**Kick-off: remote-controlled toy puppy**

Our client sells toys online under its own brand. It wants a robot puppy that rolls on wheeled paws, for children from six. It buys 100,000 a year. Most returns in this class are stripped drives and parcel damage, so both count against us.

**The character** is a white, black and light blue puppy in a helmet with headphones. Its backpack comes off by hand. The remote looks like a bone. No wires may show.

**What it must do**
- Drive at 0.2 m/s on smooth indoor floors, and steer both ways.
- Swing the forelegs 40° forward and the hind legs 20° each way. Bend the body 20° each way. Hold a pose without using power.
- Let a child turn the head 25° each way.
- Bark, light its eyes and notice a stroke on the head.
- Play for 0.7 hours per charge; reckon with 2 W on average. Recharge within 3 hours from a standard USB-C plug.

**Limits**
- Standing straight: 260 mm long, 170 mm wide, 220 mm high.
- 800 g for the whole set.
- Remote: up to 150 mm long, at least 16 commands with a key each, and batteries that any shop sells.

**Abuse and safety**
- Children will force every joint, switched on or off. That must not break the drives.
- It must survive parcel drops in its carton.
- EN 71-1 and the electrical toy standard apply. Batteries may be reached only with a tool, but a parent must be able to replace them all.

It is a mid-priced toy, so cost matters, though not above returns. We mould, decorate and assemble in house. Regional suppliers cover toolmaking, castings, stampings, machined and sintered metal, springs, rubber, sewn goods, printed prototypes, motors and electronics.

---

**What the moves ask for**

The brief wants five things moved under power: the forelegs, the hind legs, the waist, and the left and right drive. I start with the legs, because they lift the body. I set the foreleg 67 mm long from shoulder to wheel, leaning 7° forward at rest. Swung another 50° forward, its wheel stands 56 mm ahead of the shoulder. If the set weighs 0.7 kg and half of that rests on the front, the shoulder shaft needs 3.4 N x 56 mm = 0.19 N m. The hind wheel gets at most 50 mm behind its hip, so the hips need about 0.17 N m.

A motor for each leg would let the legs move singly, but nobody asks for that, and it adds two motors, two gearboxes and their leads. One motor for all four legs would need a rod from shoulders to hips, and that can't pass a waist that turns. So each pair of legs gets one shaft and one gearbox. Both gearboxes are the same, so one set of moulds makes 200,000 a year.

**A leg drive that holds still and gives way**

A train of spur gears alone would need current to hold a pose. I use a 130-size motor with a single-start worm, a 30-tooth wheel, and spur stages of 10:30 and 10:40. That is 30 x 3 x 4 = 360:1, and 9,000 rpm becomes 25 rpm, or 150°/s, under light load. The worm's lead angle is only 5.7°, so friction should hold the pose. I expect a third of the torque to get through, so 0.19 N m asks 1.6 mN m of a motor that stalls at 3.9.

A worm that can't be driven backwards strips when a child forces a leg. The output gear is therefore loose on its shaft, and a spring presses it against a toothed clutch. I estimate that the clutch jumps at 0.3 N m, above the working load and below the 0.47 N m that a stalled motor would deliver. The shaft is 4 mm hexagon steel bar, so clutch and leg hubs need no keys. At 0.3 N m it sees about 25 MPa in torsion. The gears are acetal, and the two between worm and output gear run on 2 mm steel pins. The leg hubs run in the body's own bores, so the gearbox carries little of the puppy's weight.

**The waist**

A rubber bellows would hide the joint, but it would push back whenever the body is bent. Instead, the rump ends in a ball of 44 mm that enters a socket in the chest with a gap of 0.5 mm, too narrow for a finger. An N20 gearmotor stands upright inside the ball. Two acetal tongues reach from the chest into the ball, above and below the motor. The lower one runs in the rump as a bearing, so the motor's shaft carries no weight.

Turning on the spot drags the front tyres sideways. With 3.4 N on them, a friction of 0.5 and 43 mm of lever, that takes 0.07 N m, and 0.15 with the forelegs fully forward, where the lever is 90 mm. The motor is rated at 0.07, so this is work for short moments; while the puppy rolls, it takes less. A spring ring in the lower tongue slips at an estimated 0.16 N m. That is too close to 0.15, so the controller must draw the forelegs back before it bends a standing puppy. The neck turns on a greased O-ring at about 0.08 N m, so turning the head doesn't upset the waist.

**Driving from inside the paw**

With the motors in the rump, the drive would have to pass a swinging hip and an ankle. With a motor in each hind paw, only two wires go down the leg. Stages of 10:25, 10:28, 10:28 and 10:30 give 58.8:1. At 9,000 rpm a 32 mm tyre then runs at about 0.25 m/s. The rated 0.012 N m gives 0.75 N at each tyre, 1.5 N in all, while rolling on a smooth floor takes perhaps 0.3 N. The waist steers, and different speeds left and right help it round, so the 40 mm front wheels just run free.

**Skin and shells**

At this volume nearly everything visible is moulded ABS, with walls of about 2 mm and 1.5° of draft on most outer sides. Body, legs and paws split along planes that let shelves, posts and bearing seats point along the pull. One half has a lip and the other a rebate, which hides the seam and lines the halves up. Leg screws go in from the inner side, and snapped-in caps cover the shaft screws. Tyres and keypad are TPE. The four axles are alike and cold headed, as 400,000 a year suits that process.

The backpack could plug into the back, but a knock could then break the plug. A pair of magnets holds it instead, with a pull estimated at 2.5 N, and lets go. Both magnets lie behind plastic, inside screwed shells.

**Power, leads and senses**

A lithium cell of 3.7 V and 400 mAh holds 1.48 Wh, which is 0.74 h at 2 W. It lies under a belly door with two captive screws, and it unplugs. Charging at 0.2 A through the USB-C socket in the belly takes two hours plus the slow end of the charge. If every motor stalls, the draw is 2 x 1.2 + 2 x 0.45 + 0.4 A, plus 0.3 A for the head: 4 A. The cell can give 8 A, a resettable 2.6 A fuse guards against shorts, and the controller cuts a stall after 0.3 s.

Potentiometers read both leg shafts, and a Hall sensor reads the waist. The leads that cross the waist lie in a hook under the upper tongue, clear of the closing gap. The wheel leads pass through slots in the hip hubs. The head has a loudspeaker behind the right headphone, a touch foil under the crown, and a board with two lamps and the receiver. The remote has nineteen keys over a switch matrix, and two AAA cells behind a screwed door.

**Putting it together**

The left rump shell lies open and takes tongues, waist motor, tail, switch, cell tray and the loaded gearbox with the main board. Every lead of the main board is plugged into it before the right shell closes the rump. The head is built up on its neck, and then gets the collar and the upper chest shell from below. That shell goes onto its tongue, the shoulder gearbox rises into it, and the lower shell closes it. The legs come last, each on one screw, so a damaged leg can be changed without opening the body.

**Check against the brief**

- Character: met, with white, black and light blue parts, helmet, headphones and a bone-shaped remote.
- Size: met. About 229 mm from tail to nose, 153 mm over the raised bars of the rear hub caps, 199 mm to the ears.
- Mass: 700 g by estimate; to be weighed.
- Speed: 0.25 m/s under light load; to be tested on the floor.
- Steering: not met by wheel speeds alone. The front wheels don't swivel, so they scrub unless the waist bends into the curve. With the body straight they resist with 1.7 N x 102 mm = 0.17 N m, while the rear tyres' grip gives only 1.7 N x 47 mm = 0.08 N m. The controller therefore bends the waist into every curve, which is to be tested before the toy is sold.
- Backpack off by hand: met, as only magnets hold it.
- Hidden wires: to be checked at the ankles, where the wheel lead passes a gap of about 2 mm between thigh and paw.
- Leg and waist angles: met with the other joints straight, at 50° forward for the forelegs and 25° each way for hips and waist. When the legs draw together or the waist is bent, the hind claws can reach the front paws, and only the controller keeps them apart. A child can still force them together, so the claws must become shorter or get stops.
- Head: met, 30° each way between stops.
- Holding a pose without power: to be tested with greased worms, and at the waist, which has none. The worms need a friction above tan 5.7° x cos 20° = 0.09; if grease brings it lower, their lead angle must shrink.
- Play time: not safely met. The 0.74 h on paper leaves little for losses and an ageing cell: with a tenth lost it is 0.67 h, so a larger cell must be fitted. Charging within 3 hours: to be tested.
- Bark, eyes and touch: provided; to be tested.
- Remote: met, 132 mm long with 19 keys and AAA cells.
- Access to batteries: met; both doors need a screwdriver, and all cells unplug or lift out.
- Forced joints: not met yet. The clutches are meant to guard the leg and waist gears, but they don't help when a child twists one leg of a pair against the other. That load goes through the hubs pressed on the hexagon, which I estimate at 2.6 N m before they crush. That is only 39 N at a front wheel, which a child can pull. The rear wheel gears have no clutch. Before the moulds are released, one hub of each pair of legs and each rear axle must get a slip clutch that yields before hubs and gear teeth do, and pass its tests. A leg that has slipped must click back into line with its twin without loosening its screw; all this will cost parts and room. The model has none of these slip clutches yet: both hubs of each pair of legs are still fixed on the hexagon. Still to be worked out: the output gear's teeth under 30 N, when its clutch jumps, and the neck's and hips' stops under a child's pull.
- Parcel drops, EN 71-1 and electrical safety: to be tested.
- Cost: not costed. Five motors and many moulds are a lot for a mid-priced toy, so I must cost them and ask the client for its target before moulds are ordered.

Two more weak spots are my own choices. The round paw housings hang only about 1.3 mm above the floor at the rear and 1.5 mm at the front, and the rear ones come lower as the hips swing, so carpet and door sills will drag on them. With the chest lowered and the hips swung fully back, the hind claws touch the floor too, so the controller must stop the hips sooner there. The wheels have no encoders, so they run by time, and a straight line will drift.

design.py (build123d, millimetres) builds the pieces and their assembly, and ends with product, the parts list, where each made piece names the folder of its shop programs. Its other words: bodies: what moves as one, the first standing still; joins: how the copies of a body hold; joints: a tree, each at 0 in the pose drawn; holds_by: the pair that keeps a setting, or hand, or load; stops: copies that meet at the end of a range; couples: gears, screws, belts and cables; rolls: how it runs on the floor; cables: drawn only; order: each copy with the way it comes from, and how far; show: about six seconds of the product at work; along: threaded on before the wire is fixed; beside: lies by the product; yearly: how many are made in a year; spec: the ratings, loads, sizes and flows of such a product; drives: what moves each axis. Part 1 of 4:

FILE: design.py
"""Robot puppy: a remote-controlled toy on four wheeled paws, with driven shoulders, hips, waist and rear wheels, a backpack and a bone-shaped handset."""

import math
from functools import cache

from build123d import *


# ---- Skeleton. x forward, y left, z up; the waist axis is the z axis ----
WAIST_TURN = 22
HIP, SHOULDER = (-38, 88), (34.5, 86)
REAR_HUB, FRONT_HUB = (-59.5, 20), (43, 20)
REAR_Y, FRONT_Y = 47, 45  # mid planes of the legs
NECK_FOOT, NECK_LEAN = (53, 106), 15
HEAD, HEAD_LEAN = (75, 148), -7
WAIST_RANGE, SHOULDER_RANGE, HIP_RANGE, NECK_RANGE = 25, (-15, 50), 25, 30

# ---- Mouldings in general ----
WALL, DRAFT, RIB_DRAFT, PLAY = 2, 1.5, 0.6, 0.15
LIP_W, LIP_H = 0.92, 1.2  # lapped seams
BOSS_D, PILOT_D, CLEAR_D, WELL_D, WELL_WALL, WELL_FLOOR = 4.8, 1.8, 2.5, 5, 1.2, 1.6  # for 2.3 mm thread-forming screws

# ---- Rump: drawn from the side about the hip axis, z across ----
RUMP_R, WAIST_R, WAIST_BLEND = 35, 22, (32.5, 32.2, -10)
BOSS_FACE, BOSS_R = 31.2, 23.2  # the hip and shoulder bosses, which the leg rings run on
SADDLE = 21  # the flat round the socket, above the hip axis
SOCKET_AF, SOCKET_IN_AF, SOCKET_H, SPIGOT_D = 12, 9.6, 5.7, 7
TAIL, TAIL_R, STEM_D, TAIL_NECK = (-44, 21.5), 13, 9, (23, 5.6)  # the last: where its square neck lies, and how thick
RUMP_SCREWS = [(-9, 27.5), (22, -20.4), (-27.5, -4.5)]  # the lower two
DOOR_LEAN, DOOR_FLAT, DOOR_SCREW = 27, 26, 15.4  # belly door
DOOR_SCREW_L, DOOR_THREAD, INSERT, INSERT_AT = 8, 3, (3, 4), 3.4  # captive M2 screws in brass inserts that lie so deep
DOOR_CLIP = (1.5, 4, 0.4)  # an E-clip on the neck of each screw keeps it in the door
CELL, BAY = (20, 27, 9), (20.6, 35.2)  # lithium pouch cell 902025 with its protection board, and the bay that it shares with its plug
CELL_ROOM, CELL_PAD = 1.5, (18, 32, 2)  # room for the pouch to swell by 0.9, filled by a foam pad on the door
CELL_PLUG, CELL_PLUG_AT = (15, 5.7, 9), (2.4, -14.25)
PORT_AT, PORT, CHARGE_BOARD = -61, (9.3, 3.5, 33.6), (12, 9, 9, 13)  # USB-C socket in the belly: its angle; width, height and the radius of its board's edge; width and length of that board's head, width of its tail and length of the whole
SOLDER_ROOM = (0.3, 1.4, 0.6)  # a pocket inside the wall for that socket's soldered legs: how far behind the board's edge it ends, and its room under and over the board
MAGNET_D, RUMP_MAGNET, PACK_MAGNET_T = 10, (32, 1.5), 3  # they hold the backpack on; in the rump: height and thickness
SWITCH_AT, SWITCH, SLIDER_L = (-32.2, 3.5), (3.6, 8.6, 3.7), 7  # slide switch SS12D00G7; it slides sideways, clear of the tail
HIP_RIB = (195, 2.4, 0.9)  # a rib behind each hip boss: its angle, width and height
HIP_STOP, STOP_W, STOP_SPAN = 30, 2.6, (13, 18.6)  # lugs under the hip rings end a forced swing before the wheels' leads do

# ---- Waist, heights above the hip axis ----
N20_FACE, N20, N20_SHAFT = -13.3, (10, 12, 24), 4.5  # N20 gearmotor
N20_BOSS, TAG_ROOM = (5, 1.2), 4  # an N20's rear bearing; the upper tongue is stepped over it and the solder tags, so far forward
TONGUE_W, LOWER_TONGUE, UPPER_TONGUE = 7, (-17.8, -14.8), (11, 13.8)
LOWER_EYE, LOWER_SEAT, UPPER_EYE, UPPER_SEAT = (16.3, 9.5), -23, (23, 10), 10.4  # each tongue forks, and is screwed to its chest shell at two seats
CUP = [(7.6, -18.9), (9.8, -17.6)]  # the lower tongue's hub, which is the waist's lower journal
NOTCHES, NOTCH_R, NOTCH_DEPTH, NOTCH_FLANK = 30, 7.85, 0.4, 35  # the slip clutch in that hub
CLUTCH_RING, CLUTCH_NOSE = (6.5, 6, 7.4), (0.3, 0.2)  # its spring ring: inner radii at the noses and at the forks, outer radius; a nose's reach into the notch, and half its crest
WAIST_HUB, WING_R = (6.4, 12.6, 1.8), 0.2  # diameter of its steel hub, length and width of the hub's wings; their corners
FORK_TIP, FORK_T, FORK_PLAY = 4.8, 1.1, 0.1  # the radius that a fork's prongs reach in to, their thickness, and a wing's play between them
SENSOR_R, SENSOR, SENSOR_MAGNET, SENSOR_SPREAD = 8.2, (3, 4, 1.6), (3, 1.5), 32  # Hall sensor under two magnets of opposite pole, which lie beyond the ends of the waist's range
SENSOR_SHELF = (8.4, 10.8)
WIRE_HOOK, WIRE_WAY, WIRE_WALL, WIRE_MOUTH = (18, 22), (4.4, 2.4), 1.1, 1  # a hook under the upper tongue holds the leads that cross the waist: its span, its trough's width and depth, its wall and its mouth

# ---- Chest: about the waist axis at the height of the shoulders. Rows: x, half width, height above, depth below ----
CHEST_ROWS = [(8, 23.5, 24, 22.6), (16, 25.5, 22.8, 30.5), (25, 27, 21.5, 35), (37, 28, 19, 35.5), (50, 27, 15.5, 33.5), (61, 24.5, 12.5, 29), (69, 20.2, 9.5, 22), (74, 14, 6.5, 14), (77, 6, 4, 6)]
BREAST, FLANK_RIBS = (66, 1.4), ((10.6, 23.9), (12.4, 24.35), (14.2, 24.8))  # where the raised breastplate begins and how far it stands forward; x and y of a tab's three ribs
FLANK_RIB_TOP = 11
CHEST_SCREWS = [(x, side * y) for x, y in ((25, 21), (61.5, 18.3)) for side in (1, -1)]
COLLAR = [(9, 7.5, 12), (-13, 15, 9.5), (-13, -15, 9.5), (9, -7.5, 12)]  # its corners at the foot
COLLAR_H, COLLAR_SLOPE = 7, 20
COLLAR_SCREWS, COLLAR_PAD = [(-13, 15.5), (-13, -15.5), (16.5, 0)], 3.2  # and the chest's thickness under their heads
NECK_D, NECK_H = 34, 19
NECK_JOURNAL, NECK_SCREW, NECK_BORE, NECK_RING = (20, 3.8), 6.6, (9.5, 6.5), 2  # friction pivot on an O-ring 20 x 2 that is squeezed 10%

# ---- Legs: drawn from the side, z outward. An outline is a band laid round circles (x, y, r); r < 0 is a hollow ----
RING_R, RING_IN, RING_OUT, JOURNAL_D = 21.7, 31.5, 35.5, 22
RING_HUB, SCREW_COLLAR, SCREW_PAD = (8.6, 18.3), 8, 1  # diameter and inner end of a ring's hub; the collar of a leg's screw and the pad under it
RING_PRESS, RING_GRIP = 0.08, 6  # its socket is so tight, and parallel so far from its floor
HOOK_BORE, HOOK_L, HOOK_W, BARB = 12, 6, 3, 0.45  # the caps over the legs' screws snap into a tube
RING_PEG, PEG_D = 10.8, 3
IN_LINE, WHEEL_PLUG_AT = (3.6, 9.5), (0, -7.1)  # thickness and length of a mated pair of 1.25 mm plugs; the wheel lead's pair in the hip
THIGH = [(0, 0, 19.5), (-15, -24, 16)]
THIGH_OUT, THIGH_IN, THIGH_EDGE = 12.5, 11.5, 7.5
THIGH_SCREWS = [(-5.5, 10.5), (7, -10)]
GRILLE_D, GRILLE_BOSS_D, GRILLE_TOP = 17.5, 26, 16.3
GROOVE_AT, GROOVE_PITCH, GROOVE_W = 15.5, 4.6, 2.2
DRUM_R, DRUM_OUT, DRUM_IN, DRUM_EDGE, DRUM_CAP_D, DRUM_CAP_H = 22, 15, 9.5, 7, 29.5, 2.4
DRUM_SCREWS, DRUM_LINK = [(-16.2, -7.4), (16.2, -7.4), (0, 13)], (0, -13)
PAW_HALF, PAW_EDGE = 15.5, 3.5
HUB_BAR = (-15, 20)  # slant of the bar on the rear and the front hub caps
BARREL_R, CONE_R, CONE_END, HUB_CAP_H, HUB_SPIGOT_D = 18.8, 15.8, 24, 4, 24
REAR_PAW = [(23, 1.5, 5), (29, 11, 5), (15, 21, 5), (6.5, 44, -18), (-17.5, 38.5, 4.5), (-23, 26, 5), (-21.5, 21.5, 5), (-6, 3, 8)]
FRONT_PAW = [(21, -4.5, 6), (28.5, 6.5, 6), (0, 25, 11), (-13.5, 15, 5), (-4, 0, 8)]
REAR_CLAWS, FRONT_CLAWS = (30.2, 3.6, -32.3), (29.7, -2.4, -34.3)  # where they leave the toe, and their slant
CLAW_W, CLAW_H, CLAW_OUT = 23, 10.4, 10
REAR_PAW_SCREWS, FRONT_PAW_SCREWS = [(22.9, 8.2), (-19.8, 34)], [(24, 7.3)]
LINK_HALF, FORELEG_W, WRIST = 7, 20, (-0.3, 26.5)
FORELEG_GROOVE = (4.2, 1, 0.4, (-37, -21))  # two on each edge of the link: their offset, width, depth and span
TOE_CHEEK = [(23.5, 1.8, 2.6), (28.4, 10.4, 2.6), (17, 17, 1.6)]
ANKLE_LINK = [(6, 19, 4.6), (17, 31, 3), (6.5, 44, 5), (-6, 35, 3)]
FRONT_WHEEL, REAR_WHEEL, TYRE_T = (20, 16), (16, 8), 2.5  # radius, width
TYRE_STRETCH = 0.022  # a tyre's bore is so much under its wheel
AXLE_D, AXLE_L, AXLE_KNURLS = 2.5, 40, [(-4, 4), (12.8, 17)]
AXLE_COLLAR_D = 3.2  # between the knurls: wheel and gear are pressed against it

# ---- Wheel gears in the rear paw, 58.8 : 1 ----
MODULE, PINION, SHIFT, BACKLASH, PIN_D = 0.5, 10, 0.3, 0.1, 2
WHEEL_TEETH = (25, 28, 28, 30)
PAW_MOTOR_AT, PAW_MOTOR, PAW_IDLER = (-17.5, 22.5), (12, 10, 15), (-6.5, 10.3)
PLATE_Z, PLATE_T, PLATE_SCREWS = 4.4, 1.4, [(-12.2, 29.9), (14, 9)]
PAW_PIN_L, PAW_PIN_Z, PIN_PRESS = 10, 3.3, 0.03  # the first pin begins at PAW_PIN_Z; each is shut in between two blind holes
GEAR_Z, GEAR_FACE, GEAR_STEP, GEAR_PLAY = 5.9, 2, 2.3, 0.15
GATE_AT, GATE_WELL_D, GATE_SUNK = (3.6, 0), 2.4, 0.6  # a gear whose face runs close to another piece has its gate in a well

# ---- Leg gearbox, 360 : 1, about its output shaft ----
WORM_TEETH, MIDDLE_TEETH, OUTPUT_TEETH = 30, 30, 40
WORM_WHEEL_AT, MOTOR_FACE, WORM_R, WORM_SPAN = (20, -8.5), 10.7, 2.5, (6.1, 11.5)
CASE = [(-13.4, -25, 3.2), (15.5, -24.4, 3.8), (21, -20.2, 4), (20, -8.5, 10.3), (23.6, 2, 3.8), (0, 0, 12.7), (-12.8, -7, 3.8)]
CASE_HALF, CASE_WALL, CASE_SCREWS = 12, 1.8, [(15.5, -24.4), (23.6, 2), (-12.6, -7)]
CASE_PIN_L, CASE_PIN_Z, PIN_CAP, GEAR_SEAT = 22, -9.8, 13.8, -1.6  # the pins reach 2 into caps on the lid, with 0.6 to spare; both gears stand on bosses that end at GEAR_SEAT
CASE_TILT, CASE_PEG, LID_PEG = 12, (20, 4, 15.7), (0, -19)  # its lean in the chest; the torque peg's radius, diameter and reach; a second peg that locates it in the rump
CASE_DRAFT, BALL_PLAY = 0.7, 0.2  # the case's draft; its back is hollowed to lie so far off the waist ball
CHEST_PLUGS = {"shoulders": (5, -12, 5), "head": (3, -10.5, 4)}  # in-line plugs on the two sides of the shoulders' gearbox: x, y and poles
SHAFT_AF, SHAFT_L, SHAFT_CHAMFER = 4, 68, 0.6
CLIP, CLIP_Z, CLIP_GROOVE, POT_Z = (4, 9, 0.7), 12.2, 0.8, 13.2  # E-clips take the clutch spring's thrust; their grooves only cut the hexagon's corners
BUSH_D, BUSH_FLANGE, BUSH_PRESS, END_PLAY = 6.8, (8.4, 3), 0.08, 0.1
OUTPUT_Z, OUTPUT_FACE, OUTPUT_WEB, CLUTCH_D = 1.9, 5, 2.6, 12
DOGS, DOG_H, DOG_FLANK = 6, 0.6, 35
SPRING = {"wire": 0.9, "outer": 7.6, "active_coils": 4, "free_length": 13.9, "fitted_length": 9}
BOARD_T, BOARD_Z, BOARD_SCREWS, BOARD_RESTS, BOARD_BORE = 1.2, 16.5, [(-9, -17), (13, 5)], [(-7.5, 5), (4, -16.5), (-12, -2), (12, -10), (3, 9)], 7
MAIN_BOARD = [(18, 8.5, 4), (-17.5, 8.5, 4), (-18, -6, 4), (-10, -18, 4.5), (11, -11.5, 11)]
# The board's sockets: x, y and turn
MAIN_PLUGS = {"cell": (0, -10, 0), "charger": (-9.6, -9.6, 0), "switch": (-15.6, -9.4, 0), "hips": (-18.2, -2.2, 90), "left wheel": (-18.2, 5.1, 90), "right wheel": (-13.7, 10.2, 90), "shoulders": (-0.8, 18.6, 0), "waist": (8.9, 15.4, 0), "head": (16, 9.2, 90)}
CHARGE_PLUG, PLUG_H = (-10.1, 0, 90), 5.7  # the charge board's socket; the height of a 1.25 mm plug in its socket

# ---- Head: about its centre, leaning back with the helmet ----
HELMET_R, HELMET_HALF, BAND_HALF, BAND_STEP, SIDE_RIM_D = 44, 38.8, 17, 0.4, 77.5
BRIM = [(43.8, 9), (37, 11.8), (30, 11), (24.5, 6.5), (18.4, -4), (10.4, -15.6), (-1, -22.2), (-15.5, -21.4), (-30.5, -12.2), (-39.5, -4.8), (-44.6, -2.4)]
BRIM_R, SIDE_OVER_BRIM, CHIN_INSET, CHIN_SEAM = 2.2, 2.6, 2.3, 5
CROWN_SLOT, CROWN_VENT, SIDE_SLOT = ((6, 19), 11, 5.4), (15, 19), [(-34, 8.5, 2.1), (-26.8, 22.5, 2.1)]
CROWN_SCREW, CROWN_JOINT, SIDE_SCREWS = (0.3, 12.2), 20, [(-25, 2), (-19, 18)]
PHONE, PHONE_R, PHONE_FLOOR, PHONE_FACE, PHONE_SCREW, DISC_D, DISC_H = (-7.6, 5.2), 22.7, 26, 42, 18.7, 32, 3
EAR_LEAN, EAR_AT, EAR_R, EAR_Y, EAR_HALF, EAR_WALL = 11, 34.5, 13.5, 35.3, 4.5, 1.5
EAR_SCREW_D = 1.7
SPEAKER_AT, SPEAKER_D = (-2, 6), 29
FACE_DIP = 30  # the muzzle points so far under the helmet's x axis
# Rows along the muzzle: distance, half width, top, bottom, height of the widest line
FACE_ROWS = [(11, 35.2, 40.2, -40.2, 0), (18, 32.9, 37.6, -36.8, 0), (25, 29.8, 33.3, -33.6, -2), (31, 27.4, 27.6, -31.3, -6), (37, 25.8, 20, -29, -9), (43, 23.6, 14, -26, -9), (49, 19.8, 10.5, -21, -7), (54, 13, 7, -14, -4)]
NOSE, NOSE_FOOT, NOSE_TIP = (1.8, 10, 15.5), 47, 62.5  # its centre over the muzzle's axis, half height and half width
EYE = [(21.2, 6.1), (13.9, 11.5), (12.8, 20.6), (16.4, 20.8), (15.9, 12.6), (22, 7.6)]  # a crescent: three points of its lower edge, three of its upper
LID_AT, LID_R = (15.6, 11.6, 26.6), 9.8
HEAD_PLUGS = {"body": (-11.6, 0, 90), "speaker": (-11.6, 7, 90), "touch": (-11.6, -7, 90)}  # on the board's back, toward the open helmet
FACE_SCREWS, FACE_JOINT, BUTTRESS = [(1, 25.5), (-20.5, 19)], (17.8, 20), (21.3, 23.1)  # on each side two screws hold the face to a buttress of the nape
PHONE_VENTS, PHONE_VENT = (-36, -24, 24, 36), (2, 39.5)  # sound slots in a headphone's underside: their angles, width and end
LENS_Z, HEAD_BOARD_Z, HEAD_BOARD, HEAD_SCREW = 24, 19.5, (36, 42, 5, (3, 0)), (3, 15)

# ---- Backpack: about the middle between its barrels ----
PACK, PACK_CHAMFER, BARREL_Y = (30, 67, 14.5), 6.5, 17.5
INTAKE_D, INTAKE_STEP_D, INTAKE_L, INTAKE_SPIGOT_D = 27.5, 24, 14.5, 21
NOZZLE_D, NOZZLE_AT, POD_D, POD_AT, POD_BRACKET = 29.5, 8, 13.5, (11.5, 42.5), (3, 10)
PACK_OVER_HIP, KNOB_X = 52, -8.5
SADDLE_HALF, SADDLE_Y, SADDLE_FOOT = 13, 10, 20.5
PACK_ASIDE = (110, 150)

# ---- Handset: about the middle of its seam, x toward the block of keys ----
BONE = [(30.5, -27.5, -5), (48, -28.6, 6), (60, -18, 6), (55.5, 0, -4.5), (60, 18, 6), (48, 28.6, 6), (30.5, 27.5, -5)]  # one end of its outline
HANDSET_TOP, HANDSET_DEPTH, HANDSET_RIM, KEY_PLATE = 9, 10.5, 5, (7.4, 8.7)
GRIPS, GRIP_Y, STUDS, KEY_BAR = (13.5, 32), (17.7, 24), [(54.4, 18), (48, 24.3)], (1.2, 8)
KEY, KEY_PITCH, KEY_BLOCK, KEY_TOP = (5.4, 8, 2), (8.5, 10.3), 12.3, 10.8
PAD_AT, PAD_D, ARROW, ARROW_AT, CORNER_KEY = (-22.5, 0), 8.8, (5.4, 10.6, 1.8), 9.4, (10.2, 8.4, 6)
HANDSET_SCREW, HANDSET_BOARD, HANDSET_BOARD_Z, KEYPAD_T = (50, 19), (85, 32.4, 2), 3, 1
HANDSET_PEGS, HANDSET_RESTS, HANDSET_PLUG = [(39, -12.5), (-39.5, 12.5)], [(32.5, 14), (-39.5, -12.5)], (25, 8.4, 90)
AAA, AAA_BAY, AAA_AT, CONTACT_T, CONTACT_SPRING = (10.5, 44.5), (49.5, 22.4), (-11, 3.5), 0.4, 3.6  # two cells LR03; each spring is 7 long when free
HATCH, HATCH_SCREW, HATCH_BOSS = (68.4, 26, 4, 1.6), 30, 3.6  # their door
HANDSET_ASIDE = (130, 240, -15)


# ======== Forms that many pieces share ========
def polar(r, angle, about=(0, 0)):
    return (about[0] + r * math.cos(math.radians(angle)), about[1] + r * math.sin(math.radians(angle)))


def heading(a, b):
    return math.degrees(math.atan2(b[1] - a[1], b[0] - a[0]))


def slope(angle):
    return math.tan(math.radians(angle))


def between(a, to_a, b, to_b):
    """The point so far from a and from b, to the left of the way from a to b."""
    span = math.dist(a, b)
    return polar(to_a, heading(a, b) + math.degrees(math.acos((to_a**2 + span**2 - to_b**2) / (2 * to_a * span))), a)


def outline(circles, inset=0):
    """The face within a band that is laid anticlockwise round the circles."""
    if len(circles) == 1:
        return Face(Wire.make_circle(circles[0][2] - inset, Plane(origin=(*circles[0][:2], 0))))
    pairs = list(zip(circles, [*circles[1:], circles[0]]))
    normals = [heading(a, b) - math.degrees(math.acos((a[2] - b[2]) / math.dist(a[:2], b[:2]))) for a, b in pairs]
    edges = []
    for (a, b), before, after in zip(pairs, [normals[-1], *normals], normals):
        sweep = (after - before) % 360 - 360 * (a[2] < 0)
        edges.append(Edge.make_three_point_arc(*(polar(a[2] - inset, before + sweep * k, a) for k in (0, 0.5, 1))))
        edges.append(Edge.make_line(polar(a[2] - inset, after, a), polar(b[2] - inset, after, b)))
    return Face(Wire(edges))


def oblong(length, width, r, at=(0, 0)):
    return [(at[0] + i * (length / 2 - r), at[1] + j * (width / 2 - r), r) for i, j in ((1, -1), (1, 1), (-1, 1), (-1, -1))]


def hexagon(across_flats):
    return [polar(across_flats / math.sqrt(3), 60 * k) for k in range(6)]


def box_corners(x0, x1, y0, y1):
    return [(x0, y0), (x1, y0), (x1, y1), (x0, y1)]


def slab(circles, top, edge=0, inset=0, bottom=0, draft=DRAFT):
    """A drafted body on an outline, its top edge rounded; with inset, the same body so far under its skin."""
    with BuildPart() as body:
        extrude(Pos(0, 0, bottom) * outline(circles, inset), top - inset - bottom, dir=(0, 0, 1), taper=draft)
        if edge - inset > 0.2:
            fillet(body.faces().sort_by(Axis.Z)[-1].edges(), edge - inset)
    return body.part


def turned(points, arc=360):
    """A body of revolution about z from its half section (r, z); a third number rounds that corner."""
    with BuildPart() as body:
        with BuildSketch(Plane.XZ) as section:
            with BuildLine():
                Polyline(*(p[:2] for p in points), close=True)
            make_face()
            for p in points:
                if len(p) > 2 and p[2] > 0.2:
                    fillet(section.vertices().sort_by_distance((p[0], p[1], 0))[0], p[2])
        revolve(axis=Axis.Z, revolution_arc=arc)
    return body.part


def brick(x0, x1, y0, y1, z0, z1):
    return Solid.make_box(x1 - x0, y1 - y0, z1 - z0, Plane(origin=(x0, y0, z0)))


def rod(at, d, z0, z1, draft=0):
    """Round, of diameter d at z0; draft widens it toward z1."""
    plane, length = Plane(origin=(*at[:2], z0), x_dir=(1, 0, 0), z_dir=(0, 0, z1 - z0)), abs(z1 - z0)
    return Solid.make_cone(d / 2, d / 2 + length * slope(draft), length, plane) if draft else Solid.make_cylinder(d / 2, length, plane)


def prism(points, z0, z1, draft=0):
    """On an anticlockwise polygon at z0; draft widens it toward z1."""
    grow, far = abs(z1 - z0) * slope(draft), []
    for a, b, c in zip([points[-1], *points], points, [*points[1:], points[0]]):
        turn = (heading(b, c) - heading(a, b) + 180) % 360 - 180
        far.append(polar(grow / math.cos(math.radians(turn / 2)), heading(a, b) - 90 + turn / 2, b))
    near, far = [(*p, z0) for p in points], [(*p, z1) for p in far]
    sides = [(near[k - 1], near[k], far[k], far[k - 1]) for k in range(len(near))]
    return Solid(Shell([Face(Wire.make_polygon(corners)) for corners in (near, far, *sides)])).fix()


def rib(x0, x1, y0, y1, tip, root):
    return prism(box_corners(x0, x1, y0, y1), tip, root, RIB_DRAFT)


def notch(x0, x1, y0, y1, depth):
    """An opening from the seam into a half shell."""
    return prism(box_corners(x0, x1, y0, y1), depth, -2, RIB_DRAFT)


def lying(d, x0, x1, y=0, z=0):
    """A cylinder along x."""
    return Solid.make_cylinder(d / 2, x1 - x0, Plane(origin=(x0, y, z), x_dir=(0, 0, -1), z_dir=(1, 0, 0)))


def across(d, y0, y1, x=0, z=0):
    """A cylinder along y."""
    return Solid.make_cylinder(d / 2, y1 - y0, Plane(origin=(x, y0, z), x_dir=(0, 0, -1), z_dir=(0, 1, 0)))


def boss(at, tip, root):
    return rod(at, BOSS_D, tip, root, RIB_DRAFT)


def pilot(at, mouth, floor):
    return rod(at, PILOT_D + 0.04, mouth, floor, -0.52)


def well_wall(at, tip, root):
    return rod(at, WELL_D + 2 * WELL_WALL, tip, root, RIB_DRAFT)


def well(at, tip, root):
    """The counterbore and the hole that a screw goes in by."""
    way = math.copysign(1, root - tip)
    return rod(at, WELL_D, tip + way * WELL_FLOOR, root, RIB_DRAFT) + rod(at, CLEAR_D, tip - way * 0.01, tip + way * (WELL_FLOOR + 0.1))


def lead_in(at, d, mouth, inward, size=0.4):
    """The chamfer at the mouth of a bore; inward is the sign of the bore's way along z."""
    return rod(at, d - 0.1, mouth + inward * (size + 0.05), mouth - inward * 0.05, 45)


def hexagon_lead_in(across_flats, mouth, inward, size=0.4):
    return prism(hexagon(across_flats - 0.1), mouth + inward * (size + 0.05), mouth - inward * 0.05, 45)


def both_sides(*spots):
    return [(x, side * y) for x, y in spots for side in (1, -1)]


def plug_width(poles):
    return 2.5 + 1.25 * poles


def seam_face(room, grow=0):
    """The outline of a half shell's room at the seam."""
    rim = room.faces().filter_by(Plane.XY).sort_by(Axis.Z)[0].outer_wire()
    edges = (rim.offset_2d(grow) if grow else rim).edges()
    return Face(Wire([Edge.make_spline([edge @ (k / 12) for k in range(13)]) if edge.geom_type == GeomType.OFFSET else edge for edge in edges]))


def lip(room, *openings):
    """The inner half of the wall, standing over the seam; it stops short of the openings."""
    ring = Solid.extrude((seam_face(room, LIP_W) - seam_face(room)).face(), (0, 0, -LIP_H))
    boxes = [opening.bounding_box() for opening in openings]
    return ring.cut(*(brick(b.min.X - 0.2, b.max.X + 0.2, b.min.Y - 0.2, b.max.Y + 0.2, -2, 1) for b in boxes)) if boxes else ring


def rebate(room):
    return Solid.extrude((seam_face(room, LIP_W + 0.1) - seam_face(room, -0.7)).face(), (0, 0, LIP_H + PLAY))


def lapped(room, outer, screws):
    """The lip of an outer half or the rebate of an inner one; both spare the screws that stand in the wall."""
    posts = [rod(at, WELL_D + 2 * WELL_WALL + (1 if outer else 0.4), -2, 2) for at in screws]
    ring = lip(room) if outer else rebate(room)
    return ring.cut(*posts) if posts else ring


def other_hand(part):
    return part.mirror(Plane.XY)


# ======== Frames ========
SIDE = Rot(90, 0, 0)  # a piece drawn from the side: its z points to the right
OVER, FLIP = Rot(180, 0, 0), Rot(0, 180, 0)
CHEST = Rot(0, 0, WAIST_TURN)
DECK = Pos(NECK_FOOT[0], 0, NECK_FOOT[1] - SHOULDER[1]) * Rot(0, NECK_LEAN, 0) * Pos(0, 0, -COLLAR_H)  # under the collar, within the chest
NECK_IN_CHEST = Pos(NECK_FOOT[0], 0, NECK_FOOT[1]) * Rot(0, NECK_LEAN, 0)
HELMET_IN_CHEST = Pos(HEAD[0], 0, HEAD[1]) * Rot(0, HEAD_LEAN, 0)
NECK_TOP = HELMET_IN_CHEST.inverse() * NECK_IN_CHEST * Pos(0, 0, NECK_H)  # within the helmet
MUZZLE = Rot(0, FACE_DIP + 90, 0) * Rot(0, 0, 180)  # the face within the helmet: z along the muzzle, x up
BELLY = Rot(0, 0, -DOOR_LEAN) * Pos(0, -DOOR_FLAT, 0) * Rot(90, 0, 0)  # the door within the rump: z outward
CHARGER = Rot(0, 0, PORT_AT) * Pos(PORT[2], -PORT[1] / 2 + 0.1 - BOARD_T, 0) * Rot(-90, 0, 0)  # the charge board within the rump: x outward
WAIST_X, WAIST_Z = -HIP[0], HIP[1] - SHOULDER[1]  # the waist ball's centre within the rump and within the chest


def flank(at, y=0):
    return Pos(at[0], y, at[1]) * SIDE


# ======== Rump ========
@cache
def rump_skin(inset=0):
    """One half: the ball with its hip boss, running into the smaller ball of the waist."""
    x, y, r = WAIST_BLEND
    side = outline([(WAIST_X, 0, WAIST_R), (x, y, r), (0, 0, RUMP_R), (x, -y, r)], inset) & brick(-50, 70, 0, 50, -1, 1)
    with BuildPart() as skin:
        revolve(side.faces(), Axis.X, 180)
        add(Rot(0, 0, -90) * turned([(0, 18), (BOSS_R + 2.6 - inset, 18), (BOSS_R - inset, BOSS_FACE - inset, 1.5 - inset), (0, BOSS_FACE - inset)]))
        add(brick(-30, 30, -30, 30, BOSS_FACE - inset, 40), mode=Mode.SUBTRACT)
        add(prism([(20.5 - inset, SADDLE + 9), (26.5 - inset / 2, SADDLE - inset), (70, SADDLE - inset), (70, SADDLE + 9)], 0, 30, 1), mode=Mode.SUBTRACT)
        add(Rot(0, 0, -DOOR_LEAN) * prism(box_corners(-40, 30, -45, inset - DOOR_FLAT), 0, 30, RIB_DRAFT), mode=Mode.SUBTRACT)
    return skin.part


def waist_window():
    """The mouth in the waist ball that the chest's tongues and the cables swing in."""
    reach = lambda x: (WAIST_X + x, x * slope(WAIST_RANGE + 1) + TONGUE_W / 2 + 0.8)
    low, high = LOWER_TONGUE[0] - 0.3, UPPER_TONGUE[1] + 0.2
    wedge = SIDE * prism([(WAIST_X + 3, -3), (WAIST_X + 26, -3), reach(26), reach(3)], -30, 30)
    return wedge & notch(WAIST_X, WAIST_X + 30, low, high, 20)


def rump_openings():
    """What passes through the seam of the rump: socket, tail, switch, cell, door screws and the charging port."""
    socket = Pos(WAIST_X, SADDLE + 2, 0) * SIDE * prism(hexagon(SOCKET_AF + 0.2), 0, 1.8 + SOCKET_H)
    tail = lying(STEM_D + 0.2, TAIL[0], TAIL[0] + TAIL_NECK[0] - 0.7, TAIL[1])
    slider = notch(-40, SWITCH_AT[0], SWITCH_AT[1] - 1.2, SWITCH_AT[1] + 1.2, 2.2)
    bay = Rot(0, 0, -DOOR_LEAN) * notch(-BAY[0] / 2 - 1.7, BAY[0] / 2 + 1.7, -DOOR_FLAT - 2, WALL + 0.3 - DOOR_FLAT, BAY[1] / 2 + 1.7)
    port = Rot(0, 0, PORT_AT) * notch(RUMP_R - 5, RUMP_R + 2, -PORT[1] / 2, PORT[1] / 2, PORT[0] / 2)
    return [socket, tail, slider, bay, *(BELLY * rod((x, 0), CLEAR_D, 1, -WALL - 0.3) for x in (-DOOR_SCREW, DOOR_SCREW)), port]


HIP_PEGS = [(polar(CASE_PEG[0], CASE_TILT - DOOR_LEAN), PIN_CAP + 0.2), (polar(-LID_PEG[1], 90 - DOOR_LEAN), CASE_HALF + 0.3)]  # their sockets' places and mouths


def charger_seat():
    """Two ribs and their slots, which hold the charge board against the plug's push"""
    width, length, tail_width, whole = CHARGE_BOARD
    turn, shoulder, under = Rot(0, 0, PORT_AT), PORT[2] - length, 0.1 - PORT[1] / 2 - BOARD_T
    ribs = [rib(shoulder - 1.2, shoulder - 0.1, under - 1.6, under + BOARD_T + 1.6, tail_width / 2 - 1, 30), rib(shoulder - 0.5, 40, under + 0.05, under + BOARD_T - 0.05, width / 2 + 0.1, 30)]
    slots = [notch(start, PORT[2] + 0.1, under - 0.05, under + BOARD_T + 0.05, half + 0.1) for start, half in ((PORT[2] - whole, tail_width / 2), (shoulder - 0.1, width / 2))]
    slots += [notch(RUMP_R - 2 * WALL, PORT[2] - SOLDER_ROOM[0], under - SOLDER_ROOM[1], under + BOARD_T + SOLDER_ROOM[2], PORT[0] / 2 + 0.5)]
    return [turn * part for part in ribs], [turn * part for part in slots]


def hip_stops():
    return [Rot(0, 0, side * HIP_STOP - 90) * Pos(0, side * STOP_W, 0) * rib(*STOP_SPAN, -STOP_W / 2, STOP_W / 2, RING_OUT - 2.1, BOSS_FACE - 0.5) for side in (1, -1)]


def rump_half(cover):
    x, (sx, sy), (tail_at, tail_neck) = WAIST_X, SWITCH_AT, TAIL_NECK
    room, tail_x, (charger_ribs, charger_slots) = rump_skin(WALL), TAIL[0] + tail_at, charger_seat()
    # Shelves for the waist's lower bearing, motor, sensor and socket, ribs for the tail and the switch, and the hip's bearing
    shelves = [rib(x - 11.4, x + 6.1, LOWER_TONGUE[0] + 1.4, LOWER_TONGUE[1] - 0.1, 0, 25), rib(x - 6.4, x + 6.4, LOWER_TONGUE[1] - 0.3, N20_FACE + 1, 0, 25),
               rib(x - 4.6, x + SENSOR_R + 2.8, SENSOR_SHELF[0], SENSOR_SHELF[1] - 0.2, 0, 25), rib(x - 7, x + 5.2, UPPER_TONGUE[1] + 0.3, SADDLE - SOCKET_H - 0.05, 0, 20)]
    cheek = SWITCH[2] / 2 + 0.75
    ribs = [rib(tail_x - 0.6, tail_x + 0.6, TAIL[1] - 5.5, 35, 0, 25), rib(sx + SWITCH[0] + 0.3, sx + SWITCH[0] + 1.4, sy - cheek, sy + cheek, 0, 25),
            *(rib(-40, sx + SWITCH[0] + 0.8, sy + k * cheek - 0.55, sy + k * cheek + 0.55, 0, 25) for k in (1, -1)), rib(-40, sx + 1.2, sy - cheek, sy + cheek, SWITCH[1] / 2 + 0.1, 25)]
    posts = [(well_wall if cover else boss)(at, 0, 32) for at in RUMP_SCREWS] + [rod(at, 6.4, tip, 32, RIB_DRAFT) for at, tip in HIP_PEGS if not cover]
    panel = Pos(-25, 4, 0) * Rot(0, -90, 0) * slab([(0, -5.5, 4.2), (11, -5, 4), (11, 5, 4), (0, 5.5, 4.2)], 15, draft=0)
    magnet_seat = across(MAGNET_D + 0.2, RUMP_MAGNET[0], sum(RUMP_MAGNET))
    openings = rump_openings()
    with BuildPart() as shell:
        add(rump_skin())
        add(Solid.make_sphere(RUMP_R + 1.3, angle1=0) & panel)  # raised panel under the tail
        add(hip_stops())
        add(Rot(0, 0, HIP_RIB[0]) * (rod((0, 0), 2 * (BOSS_R + HIP_RIB[2]), BOSS_FACE - 1, 18, 11) & rib(BOSS_R - 1, 30, -HIP_RIB[1] / 2, HIP_RIB[1] / 2, BOSS_FACE, 17)))
        add(room - rod((0, 0), JOURNAL_D + 3, BOSS_FACE - 2.9, BOSS_FACE), mode=Mode.SUBTRACT)
        add(waist_window(), mode=Mode.SUBTRACT)
        add([feature & rump_skin(1.3) for feature in (*shelves, *ribs, *charger_ribs, *posts)])
        spared = [brick(-MAGNET_D / 2 - 0.1, MAGNET_D / 2 + 0.1, 30, 36, 0, 1), brick(x - 10, x + 10, -23, -15, -1, 2), *openings[:2], *openings[4:], charger_slots[-1]]
        add(rebate(room) - spared[1] if cover else lip(room, *spared) - waist_window(), mode=Mode.SUBTRACT if cover else Mode.ADD)
        add([rod((0, 0), JOURNAL_D + 0.4, 25, 35), lead_in((0, 0), JOURNAL_D + 0.4, BOSS_FACE, -1)], mode=Mode.SUBTRACT)
        add(Pos(x, 0, 0) * Rot(-90, 0, 0) * Rot(0, 0, 90) * cup(0.1) & notch(x - 12, x + 12, -25, LOWER_TONGUE[1] + 0.15, 11), mode=Mode.SUBTRACT)
        add(notch(x - N20[0] / 2 - 0.1, x + N20[0] / 2 + 0.1, N20_FACE, 11, N20[1] / 2 + 0.1), mode=Mode.SUBTRACT)
        add(notch(x + SENSOR_R - SENSOR[0] / 2 - 0.05, x + SENSOR_R + SENSOR[0] / 2 + 0.05, SENSOR_SHELF[0] - 1, SENSOR_SHELF[1] + 1, SENSOR[1] / 2 + 0.05), mode=Mode.SUBTRACT)
        add(across(4.2, N20_FACE - 2, N20_FACE + 1, x), mode=Mode.SUBTRACT)
        add(across(SPIGOT_D + 0.1, UPPER_TONGUE[1], SADDLE, x), mode=Mode.SUBTRACT)
        add(notch(tail_x - 1, tail_x + 1, TAIL[1] - tail_neck / 2 - 0.1, TAIL[1] + tail_neck / 2 + 0.1, tail_neck / 2 + 0.1), mode=Mode.SUBTRACT)
        add(notch(sx - 0.1, sx + 2, sy - SWITCH[2] / 2 - 0.1, sy + SWITCH[2] / 2 + 0.1, SWITCH[1] / 2 + 0.1), mode=Mode.SUBTRACT)
        add(notch(sx + 2, sx + 6, sy - 0.8, sy + 0.8, 3), mode=Mode.SUBTRACT)
        add([*openings, magnet_seat, *charger_slots], mode=Mode.SUBTRACT)
        if cover:
            add([*(well(at, 0, 35) for at in RUMP_SCREWS), notch(tail_x - 1, tail_x + 1, TAIL[1], TAIL[1] + 3.9, LIP_H + PLAY)], mode=Mode.SUBTRACT)
        else:
            add([pilot(at, 0, depth) for at, depth in zip(RUMP_SCREWS, (17, 13, 17))], mode=Mode.SUBTRACT)
            add([rod(at, CASE_PEG[1] + 0.3, CASE_HALF, 27, -RIB_DRAFT) + lead_in(at, CASE_PEG[1] + 0.3, tip, 1) for at, tip in HIP_PEGS], mode=Mode.SUBTRACT)
    return shell.part


def make_rump_right():
    return rump_half(cover=True)


def make_rump_left():
    return other_hand(rump_half(cover=False))


@cache
def door_skin(inset=0):
    """The cap that the belly's flat cuts off the ball."""
    return Solid.make_sphere(RUMP_R - inset, Plane(origin=(0, 0, -DOOR_FLAT), x_dir=(0, 0, -1), z_dir=(1, 0, 0))) & rod((0, 0), 45.6 - 2 * inset, 0, 12)


DOOR_SCREWS = [(-DOOR_SCREW, 0), (DOOR_SCREW, 0)]


def captive_screw_hole(at):
    return rod(at, WELL_D, WELL_FLOOR, 10, RIB_DRAFT) + rod(at, 2.2, -1, 2) + rod(at, DOOR_CLIP[1] + 0.4, -1, DOOR_CLIP[2] + 0.1)


def make_belly_door():
    with BuildPart() as door:
        add(door_skin())
        ribs = [rib(x - 0.55, x + 0.55, -25, 25, 0, 10) for x in (-7.5, -2.5, 2.5, 7.5)]  # they carry the cell's foam pad
        add(door_skin(1.7).cut(*ribs, *(well_wall(at, 0, 10) for at in DOOR_SCREWS)), mode=Mode.SUBTRACT)
        add([captive_screw_hole(at) for at in DOOR_SCREWS], mode=Mode.SUBTRACT)
    return door.part


TRAY_DEPTH = CELL_ROOM + CELL[2] + 1.2
CELL_SHIFT = (BAY[1] - CELL[1]) / 2 - 0.3


def tray_skin(inset=0):
    return slab(oblong(BAY[0] + 3.2, BAY[1] + 3.2, 1.6), TRAY_DEPTH, 0, inset, draft=RIB_DRAFT)


def tray_window():
    """In the corner toward the open side of the rump; it passes the plug of the board's supply lead."""
    return prism(box_corners(0.5, BAY[0] / 2 - 0.6, -BAY[1] / 2 - 3, CELL_PLUG_AT[1] + CELL_PLUG[1] / 2), TRAY_DEPTH - 4, TRAY_DEPTH + 1, 1)


def make_cell_tray():
    fence, end = CELL_SHIFT - CELL[1] / 2 - 0.3, CELL_PLUG_AT[0] - CELL_PLUG[0] / 2 - 0.2
    keeps = [rib(-5, 12, fence - 0.95, fence - 0.05, 4, TRAY_DEPTH), rib(end - 1, end, -19, -15.6, TRAY_DEPTH - 4, TRAY_DEPTH)]  # round the plug
    with BuildPart() as tray:
        add(tray_skin())
        add(slab([(*DOOR_SCREWS[0], 3.2), (*DOOR_SCREWS[1], 3.2)], WALL + 1.5, bottom=WALL, draft=RIB_DRAFT))
        add([rod(at, 5.7, INSERT_AT + INSERT[1] + 1.8, WALL, RIB_DRAFT) for at in DOOR_SCREWS])
        add(tray_skin(1.2).cut(*keeps), mode=Mode.SUBTRACT)
        add([rod(at, INSERT[0] - 0.12, INSERT_AT + INSERT[1] + 0.6, WALL, 0.55) + rod(at, INSERT[0] + 0.3, WALL, INSERT_AT) for at in DOOR_SCREWS], mode=Mode.SUBTRACT)
        add(tray_window(), mode=Mode.SUBTRACT)
    return tray.part


def make_charge_board():
    width, length, tail_width, whole = CHARGE_BOARD
    with BuildPart() as board:
        with BuildSketch() as shape:
            Rectangle(length, width, align=(Align.MAX, Align.CENTER))
            Rectangle(whole, tail_width, align=(Align.MAX, Align.CENTER))
            fillet(shape.vertices(), 0.5)
        extrude(amount=BOARD_T)
    return board.part


def make_socket():
    """The hexagon socket on the back; its spigot is the waist's upper pivot. z = 0 is its top."""
    foot = N20_FACE + N20[2] + 0.2 - SADDLE
    with BuildPart() as socket:
        add(prism(hexagon(SOCKET_AF), -WALL - 0.1, 0, -RIB_DRAFT))
        add(prism(hexagon(SOCKET_AF), -WALL - 0.1, -SOCKET_H, -RIB_DRAFT))
        add(brick(-9, -4, -3.6, -1.4, -WALL - 1.3, -WALL - 0.1))  # lug under the right shell
        add(turned([(0, -SOCKET_H), (SPIGOT_D / 2, -SOCKET_H), (SPIGOT_D / 2 - 0.04, foot + 0.4), (SPIGOT_D / 2 - 0.44, foot), (0, foot)]))
        add(prism(hexagon(SOCKET_IN_AF), 1.2 - SOCKET_H, 1, RIB_DRAFT), mode=Mode.SUBTRACT)
        add(rod((0, 0), N20_BOSS[0] + 0.2, foot + N20_BOSS[1], foot, RIB_DRAFT), mode=Mode.SUBTRACT)  # for the motor's rear bearing
        add(rod((0, 0), 4.4, foot + N20_BOSS[1] + 1.1, 0, RIB_DRAFT), mode=Mode.SUBTRACT)
    return socket.part


def tail_skin(inset=0):
    end = TAIL_NECK[0] + 3 if not inset else TAIL_NECK[0] - 3
    with BuildPart() as skin:
        add(Solid.make_sphere(TAIL_R - inset, Plane(origin=(0, 0, 0), x_dir=(0, 1, 0), z_dir=(1, 0, 0)), angle3=180))
        add(lying(STEM_D - 2 * inset, 0, end) & brick(0, 40, -9, 9, 0, 9))
    return skin.part


def make_tail_half():
    at, neck = TAIL_NECK
    with BuildPart() as tail:
        add(tail_skin())
        add(prism(box_corners(at - 0.8, at + 0.8, -9, 9), 0, 6, 1) - notch(at - 2, at + 2, 0.04 - neck / 2, neck / 2 - 0.04, neck / 2), mode=Mode.SUBTRACT)  # square neck
        add(brick(at + 0.5, at + 5, -9, 9, 3.6, 6), mode=Mode.SUBTRACT)
        add(prism(box_corners(at + 2.4, at + 6, -9, 9), 0, 6, 1), mode=Mode.SUBTRACT)
        add(tail_skin(1.6).cut(*(rod((0, y), 4, 0, 13, RIB_DRAFT) for y in (7, -7))), mode=Mode.SUBTRACT)
        add(rod((0, 7), 1.9, 0, -2))  # peg and hole that meet the other half's
        add(rod((0, -7), 2, 0, 2.5), mode=Mode.SUBTRACT)
    return tail.part


# ======== Waist ========
LOWER_EYES, UPPER_EYES = both_sides(LOWER_EYE), both_sides(UPPER_EYE)
SENSOR_MAGNETS = both_sides(polar(SENSOR_R, SENSOR_SPREAD))
CLUTCH_Z = (LOWER_TONGUE[0], LOWER_TONGUE[1] - 0.2)


def d_shaft(d, z0, z1):
    """The N20's shaft: 3 mm, with a flat at 2.5."""
    return rod((0, 0), d, z0, z1) - brick(d / 2 - 0.5, 3, -3, 3, min(z0, z1) - 1, max(z0, z1) + 1)


def cup(play=0):
    top = LOWER_TONGUE[1] + 5 * play
    return turned([(0, CUP[0][1] - play), *((r + play, z - play) for r, z in CUP), (CUP[1][0] + play + 0.03, top), (0, top)])


def detent(tip, foot, crest=0.1):
    """Outline of a notch or nose of the clutch on the x axis, from its tip back to the radius foot."""
    half = crest + (tip - foot) / slope(NOTCH_FLANK)
    return [(foot, -half), (tip, -crest), (tip, crest), (foot, half)]


def make_lower_tongue():
    """Its hub runs in the rump and houses the clutch; its two pegs stand in sockets of the lower chest shell, and are screwed from below."""
    low, high = LOWER_TONGUE
    with BuildPart() as tongue:
        add(slab([(*at, 2.9) for at in LOWER_EYES], high, bottom=low, draft=0))
        add(Solid.make_sphere(WAIST_R + 0.5, Plane(origin=(0, 0, 0), x_dir=(-1, 0, 0), z_dir=(0, 0, 1))), mode=Mode.SUBTRACT)
        add([cup(), brick(CUP[1][0] - 1, LOWER_EYE[0] + 2, -TONGUE_W / 2, TONGUE_W / 2, low, high)])
        add([Pos(*at) * turned([(0, low), (2.5, low), (2.45, LOWER_SEAT + 0.5), (1.95, LOWER_SEAT), (0, LOWER_SEAT)]) for at in LOWER_EYES])
        add([pilot(at, LOWER_SEAT, high - 1.1) for at in LOWER_EYES], mode=Mode.SUBTRACT)
        with BuildSketch(Plane.XY.offset(low)):
            Circle(NOTCH_R)
            with PolarLocations(0, NOTCHES):
                Polygon(*detent(NOTCH_R + NOTCH_DEPTH, NOTCH_R - 0.06), align=None)
        extrude(amount=high - low, mode=Mode.SUBTRACT)
    return tongue.part

def make_waist_clutch():
    """A spring ring with two noses; it thickens toward its forks, which the hub's wings drive close to the rim. Greased, it jumps a notch at 0.16 N m."""
    (at_nose, at_fork, outer), (reach, crest), (_, length, wing) = CLUTCH_RING, CLUTCH_NOSE, WAIST_HUB
    with BuildPart() as ring:
        with BuildSketch(Plane.XY.offset(CLUTCH_Z[0])):
            Circle(outer)
            Ellipse(at_nose, at_fork, mode=Mode.SUBTRACT)
            with PolarLocations(0, 2):
                Polygon((outer - 0.5, -0.65), *detent(NOTCH_R + reach, NOTCH_R, crest), (outer - 0.5, 0.65), align=None)
            with GridLocations(0, FORK_TIP + at_fork, 1, 2):
                Rectangle(wing + FORK_PLAY + 2 * FORK_T, at_fork - FORK_TIP)
            RectangleRounded(wing + FORK_PLAY, length + 2 * FORK_PLAY, WING_R + FORK_PLAY / 2, mode=Mode.SUBTRACT)
        extrude(amount=CLUTCH_Z[1] - CLUTCH_Z[0])
    return ring.part


def make_waist_hub():
    diameter, length, wing = WAIST_HUB
    with BuildPart() as hub:
        with BuildSketch(Plane.XY.offset(CLUTCH_Z[0])):
            Circle(diameter / 2)
            RectangleRounded(wing, length, WING_R)
        extrude(amount=CLUTCH_Z[1] - CLUTCH_Z[0])
        add(d_shaft(2.98, *CLUTCH_Z), mode=Mode.SUBTRACT)
    return hub.part


def wire_way(end):
    """The hook's trough and its mouth on the left, as far forward as end."""
    half, roof = WIRE_WAY[0] / 2, UPPER_TONGUE[0]
    floor, sill, edge = roof - WIRE_WAY[1], roof - WIRE_MOUTH, half + WIRE_WALL + 0.1
    section = [(-half, floor), (half, floor), (half, sill), (edge, sill), (edge, roof), (-half, roof)]
    return Plane.YZ * prism(section, WIRE_HOOK[0] - 0.1, end, RIB_DRAFT)


def make_upper_tongue():
    """It turns on the socket's spigot and carries the sensor's magnets and the leads' hook; two bosses of the upper chest shell stand in its cups, and are screwed from below."""
    (low, high), hook_half = UPPER_TONGUE, WIRE_WAY[0] / 2 + WIRE_WALL
    with BuildPart() as tongue:
        with BuildSketch(Plane.XY.offset(low)):
            add(outline([(0, 0, 5.4), *((*at, SENSOR_MAGNET[0] / 2 + 1.2) for at in SENSOR_MAGNETS[::-1])]))
            Rectangle(UPPER_EYE[0], TONGUE_W, align=(Align.MIN, Align.CENTER))
            add(outline([(*at, 3.7) for at in UPPER_EYES]))
        extrude(amount=high - low, dir=(0, 0, 1))
        add(brick(-9, TAG_ROOM, -9, 9, low, low + N20_BOSS[1]), mode=Mode.SUBTRACT)
        add(rib(*WIRE_HOOK, -hook_half, hook_half, low - WIRE_WAY[1] - WIRE_WALL, low) - wire_way(UPPER_EYE[0]))
        add([rod(at, 7.2, low, UPPER_SEAT - WELL_FLOOR, -RIB_DRAFT) for at in UPPER_EYES])
        add([rod(at, BOSS_D + 0.1, UPPER_SEAT, high, RIB_DRAFT) + lead_in(at, BOSS_D + 0.2, high, -1, 0.6) + rod(at, CLEAR_D, 5, high) for at in UPPER_EYES], mode=Mode.SUBTRACT)
        add([rod((0, 0), SPIGOT_D + 0.2, low, high), lead_in((0, 0), SPIGOT_D + 0.2, high, -1)], mode=Mode.SUBTRACT)
        add([rod(at, SENSOR_MAGNET[0] - 0.09, high, high - SENSOR_MAGNET[1]) for at in SENSOR_MAGNETS], mode=Mode.SUBTRACT)
    return tongue.part


# ======== Chest ========
def arch(x, half, height):
    """A full half oval across the chest, leaning in from its feet."""
    right = [(x, half, 0), (x, half - 0.03 * height, 0.62 * height), (x, 0.95 * half, 1.29 * height)]
    poles = [*right, *((x, -y, z) for _, y, z in reversed(right))]
    return Wire([Edge.make_bezier(*poles), Edge.make_line(poles[-1], poles[0])])


def collar_shadow(grow, top, draft):
    """The collar's foot seen from above, as an upright body from the seam to top."""
    lean = math.cos(math.radians(NECK_LEAN))
    corners = [(DECK.position.X + x * lean, y, r + grow) for x, y, r in COLLAR]
    return slab(corners, top, draft=draft)


@cache
def chest_skin(upper, inset=0):
    """One shell, rim down, with its half of the shoulder bosses; the upper one carries the collar's seat."""
    rows, sections = [(r[0], r[1], r[2 if upper else 3]) for r in CHEST_ROWS], []
    for k, (x, half, height) in enumerate(rows):
        a, b = rows[max(k - 1, 0)], rows[min(k + 1, len(rows) - 1)]
        wide, high = (math.atan2(b[i] - a[i], b[0] - a[0]) for i in (1, 2))
        shift = -0.5 * bool(inset) if k == 0 else -inset if k == len(rows) - 1 else inset * math.sin(wide)
        sections.append(arch(x + shift, half - inset * math.cos(wide), height - inset / max(math.cos(high), 0.6)))
    r, face = BOSS_R - inset, BOSS_FACE - inset
    shoulder = turned([(0, 9), (r - 4, 9), (r + 0.6, 20, 9), (r, face + 0.1, 1.5 - inset), (0, face + 0.1)], 180)
    over_deck = DECK * brick(-60, 60, -60, 60, -inset, 60)
    trunk = Solid.make_loft(sections)
    with BuildPart() as skin:
        add(trunk)
        if not inset:
            add(Pos(BREAST[1], 0, 0) * trunk & prism(box_corners(BREAST[0], 90, -40, 40), 0, 40, -1))
        if upper and not inset:
            add([rib(x - 0.5, x + 0.5, *sorted((side * (y - 3), side * (y - 0.2))), FLANK_RIB_TOP, 0) for x, y in FLANK_RIBS for side in (1, -1)])
        for turn in (0, 180):
            add(Pos(SHOULDER[0], 0, 0) * Rot(0, 0, turn) * SIDE * shoulder)
        if upper:
            if not inset:
                add(collar_shadow(1.6, 25, 3) - over_deck)
            add(OVER * Pos(0, 0, -30) * collar_shadow(0.6 + inset, 30, 1) & over_deck, mode=Mode.SUBTRACT)
        add(prism(box_corners(CHEST_ROWS[0][0] + (-2 if inset else 0.05), CHEST_ROWS[-1][0] - 0.1 - inset, -face, face), 0, 40, -0.7), mode=Mode.INTERSECT)
    return skin.part


def waist_socket(upper):
    return Solid.make_sphere(WAIST_R + 0.5, Plane(origin=(0, 0, WAIST_Z if upper else -WAIST_Z), x_dir=(-1, 0, 0), z_dir=(0, 0, 1)))


def shoulder_bore():
    return across(JOURNAL_D + 0.4, -40, 40, SHOULDER[0])


def chest_half(upper):
    room, peg_x = chest_skin(upper, WALL), SHOULDER[0] + CASE_PEG[0]
    seat = UPPER_SEAT + WAIST_Z if upper else -LOWER_SEAT - WAIST_Z
    mouth = 0.4 - LOWER_TONGUE[0] - WAIST_Z
    # Cradles for the gearbox's pegs, posts for the waist's tongue, screw bosses
    cradles = [rib(peg_x - 4, peg_x + (4 if upper else 6), y - 0.55, y + 0.55, 0, 40) for y in (-14.8, 14.8)]
    cradles += [] if upper else [rib(peg_x + 2.6, peg_x + 4.6, y - 1.2, y + 1.2, 0, 40) for y in (-16, 16)]
    posts = [boss(at, seat, 40) for at in UPPER_EYES] if upper else [well_wall(at, mouth, 40) for at in LOWER_EYES]
    screws = [(boss if upper else well_wall)(at, 0, 40) for at in CHEST_SCREWS]
    pads = [rod(tuple((DECK * Pos(*at, -COLLAR_PAD)).position), 5.4, 2, 25, 1) & DECK * brick(-40, 40, -40, 40, -COLLAR_PAD, 9) for at in COLLAR_SCREWS if upper]
    with BuildPart() as shell:
        add(chest_skin(upper))
        add(room.cut(*cradles, *posts, *screws, *pads), mode=Mode.SUBTRACT)
        seam = (rebate(room) if upper else lip(room, shoulder_bore())) & brick(12 - upper * 0.2, 90, -50, 50, -5, 5)
        add(seam, mode=Mode.SUBTRACT if upper else Mode.ADD)
        add([waist_socket(upper), shoulder_bore() - brick(0, 60, -25, 25, -20, 20), across(CASE_PEG[1] + 0.2, -15.9, 15.9, peg_x)], mode=Mode.SUBTRACT)
        if upper:
            add([pilot(at, 0, depth) for at, depth in zip(CHEST_SCREWS, (16, 16, 7.6, 7.6))], mode=Mode.SUBTRACT)
            add([pilot(at, seat, seat + 5.6) for at in UPPER_EYES], mode=Mode.SUBTRACT)
            add(slab(oblong(23, 26, 6, (NECK_FOOT[0] - 1.5, 0)), 25, bottom=5, draft=1), mode=Mode.SUBTRACT)
            for at in COLLAR_SCREWS:
                spot = (DECK * Pos(*at, -COLLAR_PAD / 2)).position
                add(rod((spot.X, spot.Y), 3.2, spot.Z + 3, spot.Z - 2.3, RIB_DRAFT), mode=Mode.SUBTRACT)
        else:
            add([*(well(at, 0, 40) for at in CHEST_SCREWS), *(well(at, seat, 40) for at in LOWER_EYES)], mode=Mode.SUBTRACT)
            add([rod(at, 5, seat, mouth, RIB_DRAFT) + lead_in(at, 5.1, mouth, 1) for at in LOWER_EYES], mode=Mode.SUBTRACT)
    return shell.part


def make_chest_upper():
    return chest_half(upper=True)


def make_chest_lower():
    return chest_half(upper=False)


def collar_skin(inset=0):
    return slab(COLLAR, COLLAR_H, 0.8, inset, draft=COLLAR_SLOPE)


NECK_LUG, NECK_STOP_T = (17, 6), 2.6  # reach and width of the lug that ends the head's turn, and the thickness of its stops


def make_collar():
    stops = [Rot(0, 0, side * NECK_RANGE) * Pos(0, -side * (NECK_LUG[1] + NECK_STOP_T + 0.1) / 2, 0) * rib(-30, -13.6, -NECK_STOP_T / 2, NECK_STOP_T / 2, 1.3, 7) for side in (1, -1)]
    with BuildPart() as collar:
        add(collar_skin())
        add(collar_skin(WALL).cut(*stops, *(boss(at, 0, 7) for at in COLLAR_SCREWS)), mode=Mode.SUBTRACT)
        add(rod((0, 0), NECK_JOURNAL[0] + 0.3, 0, 9), mode=Mode.SUBTRACT)
        add([pilot(at, 0, 5.6) for at in COLLAR_SCREWS], mode=Mode.SUBTRACT)
    return collar.part


NECK_SCREWS = [(0, NECK_SCREW), (0, -NECK_SCREW)]


def neck_bore(z0, z1):
    """Oblong: the head lead's plug passes it between the screws"""
    length, width = NECK_BORE
    return slab([(end * (length - width) / 2, 0, width / 2) for end in (1, -1)], z1, bottom=z0, draft=0)


def make_neck():
    """A cup that stands on the collar."""
    journal, depth = NECK_JOURNAL
    with BuildPart() as neck:
        add(turned([(0, 0), (journal / 2 - 1.5, 0), (journal / 2 - 1.4, -depth), (journal / 2 - 0.3, -depth), (journal / 2 - 0.05, 0.3 - depth), (journal / 2, 0), (NECK_D / 2 - 0.3, 0), (NECK_D / 2, NECK_H), (NECK_D / 2 - 1.8, NECK_H), (NECK_D / 2 - 2.1, WALL), (0, WALL)]))
        add(neck_bore(0, WALL), mode=Mode.SUBTRACT)
        for at in NECK_SCREWS:
            add([boss(at, NECK_H, 1), boss(at, -depth, 1)])
            add([pilot(at, NECK_H, 5), pilot(at, -depth, 3.6)], mode=Mode.SUBTRACT)
    return neck.part


def make_neck_plate():
    with BuildPart() as plate:
        with BuildSketch():
            Circle(13.5)
            with Locations((-NECK_LUG[0] / 2, 0)):
                Rectangle(*NECK_LUG)
            SlotOverall(*NECK_BORE, mode=Mode.SUBTRACT)
            with Locations(*NECK_SCREWS):
                Circle(CLEAR_D / 2, mode=Mode.SUBTRACT)
        extrude(amount=WALL)
    return plate.part


# ======== Gears ========
def toothed(teeth, z0, z1, shift=0):
    """Involute spur teeth of 20 degrees, one of them on the x axis."""
    pitch, pressure = teeth * MODULE / 2, math.radians(20)
    base, root, tip = pitch * math.cos(pressure), pitch + (shift - 1.25) * MODULE, pitch + min(1 + shift, 1.1) * MODULE
    thick = MODULE * (math.pi / 2 + 2 * shift * math.tan(pressure)) - BACKLASH / 2
    involute = lambda a: math.tan(a) - a
    half = lambda r: math.degrees(thick / (2 * pitch) + involute(pressure) - involute(math.acos(min(base / r, 1))))
    start, step, edges = max(base, root), 360 / teeth, []
    for k in range(teeth):
        for side in (-1, 1):
            edges.append(Edge.make_three_point_arc(*(polar(r, k * step + side * half(r)) for r in (start, (start + tip) / 2, tip))))
            if start > root:
                edges.append(Edge.make_line(polar(root, k * step + side * half(root)), polar(start, k * step + side * half(start))))
        edges.append(Edge.make_line(polar(tip, k * step - half(tip)), polar(tip, k * step + half(tip))))
        edges.append(Edge.make_line(polar(root, k * step + half(root)), polar(root, (k + 1) * step - half(root))))
    return Solid.extrude(Pos(0, 0, z0) * Face(Wire(edges)), (0, 0, z1 - z0))


def centres(teeth):
    return (teeth + PINION) * MODULE / 2


def in_mesh(wheel_at, wheel_turn, teeth, pinion_at):
    """The turn of a pinion whose teeth lie in the gaps of that wheel."""
    line = heading(wheel_at, pinion_at)
    return line + 180 - (0.5 - (line - wheel_turn) * teeth / 360) * 360 / PINION


def running_bore(z0, z1):
    return rod((0, 0), PIN_D + 0.1, z0, z1, 0.55)


def gate_well(face, inward):
    return rod(GATE_AT, GATE_WELL_D, face + inward * GATE_SUNK, face, 10)
